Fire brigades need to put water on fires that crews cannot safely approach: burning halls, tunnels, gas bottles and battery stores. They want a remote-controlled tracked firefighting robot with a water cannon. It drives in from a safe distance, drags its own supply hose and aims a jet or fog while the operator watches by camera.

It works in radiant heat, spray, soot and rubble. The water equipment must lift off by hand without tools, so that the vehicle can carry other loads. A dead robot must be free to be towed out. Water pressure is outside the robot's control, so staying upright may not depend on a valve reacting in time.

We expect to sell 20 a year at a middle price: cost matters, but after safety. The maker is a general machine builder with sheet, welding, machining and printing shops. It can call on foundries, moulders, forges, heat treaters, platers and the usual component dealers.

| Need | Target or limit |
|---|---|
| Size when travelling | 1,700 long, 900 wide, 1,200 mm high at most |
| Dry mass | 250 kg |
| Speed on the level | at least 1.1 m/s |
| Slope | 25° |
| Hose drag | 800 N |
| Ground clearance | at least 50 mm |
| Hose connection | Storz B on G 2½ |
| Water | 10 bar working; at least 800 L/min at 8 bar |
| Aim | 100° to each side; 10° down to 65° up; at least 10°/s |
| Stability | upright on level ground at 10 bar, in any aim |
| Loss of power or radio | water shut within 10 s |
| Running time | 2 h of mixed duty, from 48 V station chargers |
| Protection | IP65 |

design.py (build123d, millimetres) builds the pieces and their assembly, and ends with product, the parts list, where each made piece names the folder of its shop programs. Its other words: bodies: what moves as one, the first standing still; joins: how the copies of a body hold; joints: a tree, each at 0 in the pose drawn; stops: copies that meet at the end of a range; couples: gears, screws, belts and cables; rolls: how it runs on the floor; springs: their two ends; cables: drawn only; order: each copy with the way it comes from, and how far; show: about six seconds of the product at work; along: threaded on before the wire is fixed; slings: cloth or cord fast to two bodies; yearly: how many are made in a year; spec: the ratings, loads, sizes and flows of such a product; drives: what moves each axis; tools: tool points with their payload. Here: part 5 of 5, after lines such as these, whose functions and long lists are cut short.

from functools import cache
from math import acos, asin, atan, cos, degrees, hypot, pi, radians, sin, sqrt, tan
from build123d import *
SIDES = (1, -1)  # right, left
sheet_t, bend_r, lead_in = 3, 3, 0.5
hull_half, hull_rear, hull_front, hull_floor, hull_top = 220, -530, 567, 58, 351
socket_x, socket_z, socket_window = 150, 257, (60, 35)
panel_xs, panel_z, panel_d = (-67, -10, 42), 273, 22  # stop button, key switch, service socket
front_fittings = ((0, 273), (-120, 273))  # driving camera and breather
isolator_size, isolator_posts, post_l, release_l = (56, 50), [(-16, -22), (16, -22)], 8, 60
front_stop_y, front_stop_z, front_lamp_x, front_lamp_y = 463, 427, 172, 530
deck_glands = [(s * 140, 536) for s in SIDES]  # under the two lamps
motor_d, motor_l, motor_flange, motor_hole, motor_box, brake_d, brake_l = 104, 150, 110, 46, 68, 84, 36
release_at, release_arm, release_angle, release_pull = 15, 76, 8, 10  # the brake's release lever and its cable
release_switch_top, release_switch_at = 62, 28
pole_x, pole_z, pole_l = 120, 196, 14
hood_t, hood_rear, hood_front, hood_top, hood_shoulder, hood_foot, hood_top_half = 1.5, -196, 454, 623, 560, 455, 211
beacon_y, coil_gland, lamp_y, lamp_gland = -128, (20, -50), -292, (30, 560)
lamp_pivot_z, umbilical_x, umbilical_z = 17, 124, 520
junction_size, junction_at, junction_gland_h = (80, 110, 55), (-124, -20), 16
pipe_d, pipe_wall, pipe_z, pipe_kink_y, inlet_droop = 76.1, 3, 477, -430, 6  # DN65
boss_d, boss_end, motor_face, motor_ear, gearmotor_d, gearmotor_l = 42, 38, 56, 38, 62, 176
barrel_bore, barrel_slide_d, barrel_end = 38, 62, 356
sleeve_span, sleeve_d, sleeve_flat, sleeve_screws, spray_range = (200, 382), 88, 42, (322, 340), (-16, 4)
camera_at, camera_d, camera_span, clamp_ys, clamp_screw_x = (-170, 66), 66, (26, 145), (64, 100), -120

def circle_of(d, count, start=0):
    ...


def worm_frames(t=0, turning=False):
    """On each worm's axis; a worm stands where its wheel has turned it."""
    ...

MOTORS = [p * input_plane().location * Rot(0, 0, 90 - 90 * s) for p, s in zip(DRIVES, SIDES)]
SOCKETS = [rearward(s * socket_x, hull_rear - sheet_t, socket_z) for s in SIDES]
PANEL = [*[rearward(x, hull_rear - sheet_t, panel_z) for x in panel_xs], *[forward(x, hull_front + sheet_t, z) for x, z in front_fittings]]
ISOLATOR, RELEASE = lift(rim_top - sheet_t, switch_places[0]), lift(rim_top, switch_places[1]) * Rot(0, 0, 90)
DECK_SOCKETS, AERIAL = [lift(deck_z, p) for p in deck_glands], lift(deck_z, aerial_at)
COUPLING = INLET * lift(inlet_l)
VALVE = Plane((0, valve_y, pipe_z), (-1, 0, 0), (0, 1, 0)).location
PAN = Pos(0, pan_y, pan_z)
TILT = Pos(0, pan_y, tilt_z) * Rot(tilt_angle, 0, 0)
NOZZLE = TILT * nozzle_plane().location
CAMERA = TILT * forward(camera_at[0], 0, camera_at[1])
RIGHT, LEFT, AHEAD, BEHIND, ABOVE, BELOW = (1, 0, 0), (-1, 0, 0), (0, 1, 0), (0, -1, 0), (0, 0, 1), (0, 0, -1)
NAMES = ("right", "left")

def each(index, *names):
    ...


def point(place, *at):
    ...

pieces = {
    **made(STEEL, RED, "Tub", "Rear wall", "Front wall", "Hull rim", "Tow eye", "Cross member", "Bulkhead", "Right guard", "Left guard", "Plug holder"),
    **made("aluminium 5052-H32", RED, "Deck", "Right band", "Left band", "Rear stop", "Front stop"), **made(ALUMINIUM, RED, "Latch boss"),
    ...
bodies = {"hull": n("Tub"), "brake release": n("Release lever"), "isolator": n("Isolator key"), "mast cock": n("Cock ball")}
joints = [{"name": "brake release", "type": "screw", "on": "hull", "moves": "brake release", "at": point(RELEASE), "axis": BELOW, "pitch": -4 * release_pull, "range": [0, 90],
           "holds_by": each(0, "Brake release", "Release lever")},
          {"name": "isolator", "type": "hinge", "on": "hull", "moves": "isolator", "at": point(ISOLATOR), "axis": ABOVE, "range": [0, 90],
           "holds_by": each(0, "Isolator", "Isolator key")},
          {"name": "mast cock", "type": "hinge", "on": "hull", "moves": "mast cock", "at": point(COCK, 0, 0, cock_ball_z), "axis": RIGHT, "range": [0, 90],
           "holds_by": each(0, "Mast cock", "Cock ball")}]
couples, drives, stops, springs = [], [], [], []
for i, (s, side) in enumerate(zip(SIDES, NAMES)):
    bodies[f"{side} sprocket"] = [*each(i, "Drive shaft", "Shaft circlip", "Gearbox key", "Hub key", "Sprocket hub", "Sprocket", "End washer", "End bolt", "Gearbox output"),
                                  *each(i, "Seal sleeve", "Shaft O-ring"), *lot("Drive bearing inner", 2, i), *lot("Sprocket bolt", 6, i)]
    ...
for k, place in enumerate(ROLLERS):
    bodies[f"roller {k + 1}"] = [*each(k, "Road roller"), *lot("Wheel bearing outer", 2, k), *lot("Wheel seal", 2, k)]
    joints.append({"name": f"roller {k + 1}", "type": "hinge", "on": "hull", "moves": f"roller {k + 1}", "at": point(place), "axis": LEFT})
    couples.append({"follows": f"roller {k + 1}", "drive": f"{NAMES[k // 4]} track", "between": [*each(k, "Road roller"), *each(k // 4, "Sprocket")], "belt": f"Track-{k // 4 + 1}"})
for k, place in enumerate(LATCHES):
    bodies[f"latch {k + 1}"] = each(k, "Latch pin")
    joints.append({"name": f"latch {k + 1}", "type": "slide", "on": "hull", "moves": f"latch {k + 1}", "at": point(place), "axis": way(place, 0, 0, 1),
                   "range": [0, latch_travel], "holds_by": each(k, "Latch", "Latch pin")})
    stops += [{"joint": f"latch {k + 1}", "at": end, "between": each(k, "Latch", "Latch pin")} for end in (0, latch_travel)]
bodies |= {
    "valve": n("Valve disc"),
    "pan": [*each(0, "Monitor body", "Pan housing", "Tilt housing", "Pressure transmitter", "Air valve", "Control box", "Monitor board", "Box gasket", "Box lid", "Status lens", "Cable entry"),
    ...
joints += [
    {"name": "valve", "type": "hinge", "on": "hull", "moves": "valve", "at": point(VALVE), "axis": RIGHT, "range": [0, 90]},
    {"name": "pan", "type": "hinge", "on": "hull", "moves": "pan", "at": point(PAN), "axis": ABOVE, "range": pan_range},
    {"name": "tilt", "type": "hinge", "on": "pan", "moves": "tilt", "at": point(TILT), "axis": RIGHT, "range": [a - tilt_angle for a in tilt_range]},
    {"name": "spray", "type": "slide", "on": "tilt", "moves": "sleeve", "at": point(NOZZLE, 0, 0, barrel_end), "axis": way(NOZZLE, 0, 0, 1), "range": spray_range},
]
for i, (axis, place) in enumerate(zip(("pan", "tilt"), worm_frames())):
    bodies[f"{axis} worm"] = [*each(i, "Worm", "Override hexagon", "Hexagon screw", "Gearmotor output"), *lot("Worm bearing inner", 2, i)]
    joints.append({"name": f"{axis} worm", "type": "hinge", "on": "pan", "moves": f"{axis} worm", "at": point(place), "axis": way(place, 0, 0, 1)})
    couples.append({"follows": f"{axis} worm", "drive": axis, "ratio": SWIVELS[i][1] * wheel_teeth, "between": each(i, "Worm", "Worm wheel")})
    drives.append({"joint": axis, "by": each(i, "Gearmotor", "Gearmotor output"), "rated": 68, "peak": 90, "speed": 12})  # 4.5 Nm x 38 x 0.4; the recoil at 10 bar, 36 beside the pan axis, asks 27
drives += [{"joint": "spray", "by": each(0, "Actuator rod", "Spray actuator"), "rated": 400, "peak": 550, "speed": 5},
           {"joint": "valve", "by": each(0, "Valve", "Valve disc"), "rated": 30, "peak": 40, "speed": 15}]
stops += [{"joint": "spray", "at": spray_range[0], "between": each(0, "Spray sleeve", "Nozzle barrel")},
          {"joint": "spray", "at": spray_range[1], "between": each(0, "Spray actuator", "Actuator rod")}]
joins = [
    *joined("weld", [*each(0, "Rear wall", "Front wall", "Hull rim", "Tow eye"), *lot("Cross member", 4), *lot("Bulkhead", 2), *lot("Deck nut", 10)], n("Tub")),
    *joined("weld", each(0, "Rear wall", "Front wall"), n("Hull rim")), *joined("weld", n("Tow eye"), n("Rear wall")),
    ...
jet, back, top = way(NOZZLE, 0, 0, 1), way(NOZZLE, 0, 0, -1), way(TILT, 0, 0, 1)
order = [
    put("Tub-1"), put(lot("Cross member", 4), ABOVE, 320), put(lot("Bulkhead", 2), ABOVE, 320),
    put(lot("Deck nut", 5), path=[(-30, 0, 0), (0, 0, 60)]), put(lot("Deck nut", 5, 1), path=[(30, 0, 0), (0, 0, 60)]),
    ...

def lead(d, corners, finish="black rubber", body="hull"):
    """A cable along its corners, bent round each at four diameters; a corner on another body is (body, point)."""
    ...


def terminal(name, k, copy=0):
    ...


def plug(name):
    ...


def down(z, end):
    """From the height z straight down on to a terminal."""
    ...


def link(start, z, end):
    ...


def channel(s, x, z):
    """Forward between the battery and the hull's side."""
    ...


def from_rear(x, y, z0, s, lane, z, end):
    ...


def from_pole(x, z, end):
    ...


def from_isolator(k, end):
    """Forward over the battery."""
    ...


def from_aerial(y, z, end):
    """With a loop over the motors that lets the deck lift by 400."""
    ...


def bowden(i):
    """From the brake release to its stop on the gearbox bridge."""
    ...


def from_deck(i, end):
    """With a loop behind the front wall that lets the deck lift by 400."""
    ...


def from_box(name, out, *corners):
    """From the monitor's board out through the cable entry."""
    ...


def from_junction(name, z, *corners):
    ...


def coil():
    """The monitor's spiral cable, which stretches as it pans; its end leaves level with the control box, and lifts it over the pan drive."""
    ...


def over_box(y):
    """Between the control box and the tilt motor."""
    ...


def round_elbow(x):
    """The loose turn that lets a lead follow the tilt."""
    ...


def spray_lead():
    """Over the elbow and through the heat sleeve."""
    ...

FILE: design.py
# Rails
#   48 V: battery, 125 A fuse and isolator; through the contactor to the two motor controllers (40 A each, 90 A peak), and past it through a 15 A fuse to the converter,
#     which the key switches on. All that lies on the 125 A fuse is 25 mm2, up to the smaller fuses.
#   Charging, 58 V 12 A: from the left socket through the charge relay and a 16 A fuse. The charger feeds the relay's coil, so the open socket is dead; its CAN pins talk to the charger.
#   24 V 20 A, of which all loads together take 15: converter to a 23 A plug on the carrier board, which has a fuse for each outlet: safety relay and the coils that it switches;
#     radio, video transmitter and inclinometer; lamps; driving camera; the module's standby line.
#   24 V RUN, 10.4 A: through a 15 A fuse and the 40 A run relay, and back to the carrier board, for the two brakes (0.8 A each), the monitor (7.5 A) and the valve (1.3 A).
#   5 V and 3.3 V: regulators on each board; 5 V also feeds the monitor's encoders and pressure transmitter.
#   One CAN bus joins the boards, motor controllers, valve positioner, radio, inclinometer and service socket.
# Loads
#   Track motors with their Hall sensors, and encoders: two cables each from their motor controller. Brakes: a switch with a freewheel diode each on the carrier board.
#   Stop button and radio stop: two channels each into the safety relay, which switches only the coils of contactor and run relay, and reads their mirror contacts.
#     When they drop, the brakes hold, the monitor stands, and its spring shuts the valve.
#   Release switches: one on each brake's lever, in the same stop loop. While a brake is released by hand the robot neither drives nor opens its valve.
#   Umbilical: monitor, valve, standby (beacon, rear lamp, monitor's camera), ground, the rear lamp's switched return, CAN and video, to the junction box and on by the spiral cable.
#   Valve: its positioner takes the opening from CAN, in the operator's steps of 5 degrees. The nozzle is sized so that, unthrottled at 10 bar, the robot bears 1.4 times the moment of a jet abeam and 1.6 times
#     that of a jet ahead. The carrier's controller keeps both brakes on until the positioner reports the valve shut, and it shuts the valve at 5 degrees of lean away from the jet.
#   Pan motor and tilt motor: a 40 milliohm H-bridge each on the monitor's board (limited to 3.5 A, 0.8 W of loss); spray actuator: a small one;
#     the gearmotors' encoders and the pressure transmitter: its inputs.
#   Both cameras: through the carrier board to the video transmitter, which shares the aerial with the radio.
PLUS, GREY = "#c0221a plastic", "#6f7276 plastic"
panel_end, socket_end = hull_rear - sheet_t + 40, hull_rear - sheet_t
cables = [
    lead(8, from_pole(-pole_x, 250, terminal("Main fuse", 1)), PLUS),
    lead(8, from_isolator(0, terminal("Main fuse", 0) + Vector(3, 0)), PLUS),
    lead(8, from_isolator(1, terminal("Contactor", 0) - Vector(3, 0)), PLUS),
    *[lead(8, link(terminal("Contactor", 1 + i), 215, terminal("Motor controller", 0, i)), PLUS) for i in (0, 1)],
    *[lead(8, from_pole(pole_x + 4.5 * s, 280, terminal("Motor controller", 1, i))) for i, s in enumerate(SIDES)],
    lead(8, link(terminal("Main fuse", 0) - Vector(3, 0), 160, terminal("Charge fuse", 1)), PLUS),
    lead(4, link(terminal("Charge fuse", 0), 135, terminal("Charge relay", 1)), PLUS),
    lead(4, from_rear(-socket_x + 14, socket_end, socket_z, -1, 182, 280, terminal("Charge relay", 0)), PLUS),
    lead(4, from_rear(-socket_x + 22, socket_end, socket_z, -1, 182, 286, terminal("Charge relay", 2)), GREY),
    lead(4, from_rear(-socket_x - 14, socket_end, socket_z, -1, 182, 274, terminal("Motor controller", 1, 1) + Vector(0, -4))),
    lead(8, link(terminal("Contactor", 0) + Vector(3, 0), 185, terminal("Converter fuse", 1)), PLUS),
    lead(4, link(terminal("Converter fuse", 0), 135, terminal("Converter", 0)), PLUS),
    lead(4, link(terminal("Converter", 1), 170, terminal("Motor controller", 1) + Vector(0, -4))),
    lead(7, link(terminal("Converter", 2), 165, plug("supply"))),
    lead(4, link(terminal("Safety relay", 1), 225, terminal("Contactor", 3))),
    lead(4, link(terminal("Safety relay", 2), 318, terminal("Radio receiver", 0))),
    lead(5, link(terminal("Safety relay", 3), 240, plug("relay")), GREY),
    lead(4, link(terminal("Safety relay", 5), 195, terminal("Run relay", 0)), GREY),
    *[lead(4, link(terminal("Run relay", 1 + k), z, plug("run") + Vector(x, 0)), PLUS) for k, (x, z) in enumerate(((-3, 178), (3, 172)))],
    lead(5, link(terminal("Radio receiver", 1), 320, plug("radio")), GREY),
    lead(5, link(terminal("Video transmitter", 1), 318, plug("video")), GREY),
    lead(5, link(terminal("Inclinometer", 0), 338, plug("inclinometer")), GREY),
    lead(3, from_aerial(1.8, 256, terminal("Radio receiver", 2))),
    lead(3, from_aerial(-1.8, 250, terminal("Video transmitter", 0))),
    lead(5, from_rear(panel_xs[0], panel_end, panel_z, 1, 182, 300, terminal("Safety relay", 0)), GREY),
    lead(5, from_rear(panel_xs[1], panel_end, panel_z, -1, 182, 306, terminal("Converter", 3)), GREY),
    lead(5, from_rear(panel_xs[2], panel_end, panel_z, 1, 190, 320, plug("service")), GREY),
    lead(5, [point(PANEL[3], 0, 0, -40), *down(front_fittings[0][1], plug("camera"))], GREY),
]
for i, (s, side) in enumerate(zip(SIDES, NAMES)):
    cables += [
        *[lead(d, [*down(z, Vector(point(MOTORS[i], *at)))[::-1], *channel(s, 196, z), *down(z, end)], finish) for d, z, at, end, finish in (
            (11, 262, (motor_box, 12 * s, motor_l - 26), terminal("Motor controller", 2, i), "#e87410 plastic"),
            (5, 245, (*circle_of(brake_d, 1, 35 * s)[0], motor_l + release_switch_at), plug(f"{side} brake"), GREY),
            (4, 220, (release_switch_top, 0, motor_l + release_switch_at), terminal("Safety relay", 4 + 2 * i), GREY),
            (5, 232, (19, 0, motor_l + brake_l + 12), terminal("Motor controller", 3, i), GREY))],
        lead(4, link(terminal("Motor controller", 4, i), 180, plug(f"{side} drive")), GREY),
        lead((11, 5)[i], from_rear(s * socket_x, socket_end, socket_z, s, 202, 292, plug(f"{side} socket")), GREY),
        lead(5, [(*deck_glands[i], front_stop_z + 33), point(DECK_SOCKETS[i])]),
        lead(5, from_deck(i, plug(f"{side} lamp"))),
        lead(5, bowden(i)),
        lead(2, [("brake release", point(RELEASE, 0, -3 * s, 12 - release_l)), *bowden(i)[1:], (f"{side} brake lever", point(MOTORS[i], release_arm, 0, motor_l + release_at))], "steel")]
cables += [
    lead(20, [point(SOCKETS[0], 0, 0, 70), (socket_x, -700, socket_z), (socket_x + 30, -700, 345), (socket_x + 25, -440, 490), (umbilical_x, -330, umbilical_z),
              (umbilical_x, -100, umbilical_z), (30, junction_at[1], 548), *from_junction("umbilical", 548)[::-1]], "#5c5f63 plastic"),
    lead(6, from_junction("valve", pipe_z, point(VALVE, 149, 0, -104))),
    lead(5, from_junction("beacon", 580, (0, beacon_y, 580), (0, beacon_y, hood_top + 20))),
    lead(5, from_junction("lamp", lamp_gland[1], (lamp_gland[0], -140, lamp_gland[1]), (lamp_gland[0], -250, lamp_gland[1]), (85, -270, 590), (85, -305, 680), (53, -305, 680))),
    coil(),
    lead(6, from_box("pan motor", 30, *[point(worm_frames()[0], 0, r, -150) for r in (72, 30)]), body="pan"),
    lead(6, from_box("tilt motor", 30, *[point(worm_frames()[1], 0, -r, -motor_face - 50) for r in (66, 31)]), body="pan"),
    lead(4, from_box("pressure", 22, *over_box(-100), point(PAN, 0, -60, 170), point(PAN, 0, -22, 170)), body="pan"),
    lead(5, from_box("camera", 28, *over_box(-108), *round_elbow(-4), *[("tilt", point(CAMERA, x, 17, z)) for x, z in ((110, -42), (4, -18), (4, camera_span[0] - 12))]), body="pan"),
    spray_lead(),
]

product = {
    "name": "Tracked fire-fighting robot with water monitor",
    "yearly": 20,
    "pieces": pieces, "bodies": bodies, "joins": joins, "joints": joints, "couples": couples, "drives": drives, "stops": stops, "springs": springs,
    "slings": [["Heat sleeve-1", "tilt", "sleeve"]],
    "rolls": {"along": AHEAD, "wheels": [["right track", "Sprocket-1"], ["left track", "Sprocket-2"]], "driven_by": "right track"},
    "cables": cables, "order": order,
    "tools": [{"on": "Baffle-1", "at": point(NOZZLE, 0, 0, sleeve_span[1]), "payload_kg": 1}],  # the water that the nozzle holds, and a foam tube
    "show": [{"move": {"right track": 360, "left track": 360}, "seconds": 1.5}, {"move": {"pan": 60, "tilt": 35}, "seconds": 1.5}, {"light": True, "seconds": 0.3},
             {"move": {"pan": -65, "spray": spray_range[0]}, "seconds": 2}, {"move": {"pan": 0, "tilt": -15, "spray": 0}, "seconds": 1.2},
             {"move": {"tilt": 0, "valve": 90}, "seconds": 0.8}],
    "spec": {
        "grams": 250000,
        "size": [1530, 775, 1087], "volts": 48, "watts": 3300, "ip": 65, "run_hours": 2, "mates": [["Inlet nipple-1", "G2 1/2"]],
        "flows": [{"of": "water", "bar": 10, "in": point(COUPLING, 0, 0, 290), "out": point(NOZZLE, 0, 0, sleeve_span[1] - 8), "open": {"valve": 0}, "shut": {"valve": 90}, "bore": 22}],
        "loads": [{"on": "Monitor socket-1", "newtons": 800, "way": LEFT, "at": point(TILT)},  # the jet abeam
                  {"on": "Baffle-1", "newtons": 800, "way": back, "at": point(NOZZLE, 0, 0, barrel_end)},  # the recoil at 10 bar, rounded up
                  {"on": "Fixed coupling-1", "newtons": 800, "way": BEHIND, "at": point(COUPLING)},  # a charged hose, dragged
                  *[{"in": name, "bar": 10} for name in each(0, "Feed pipe", "Monitor body", "Discharge elbow", "Nozzle barrel")]]},
}
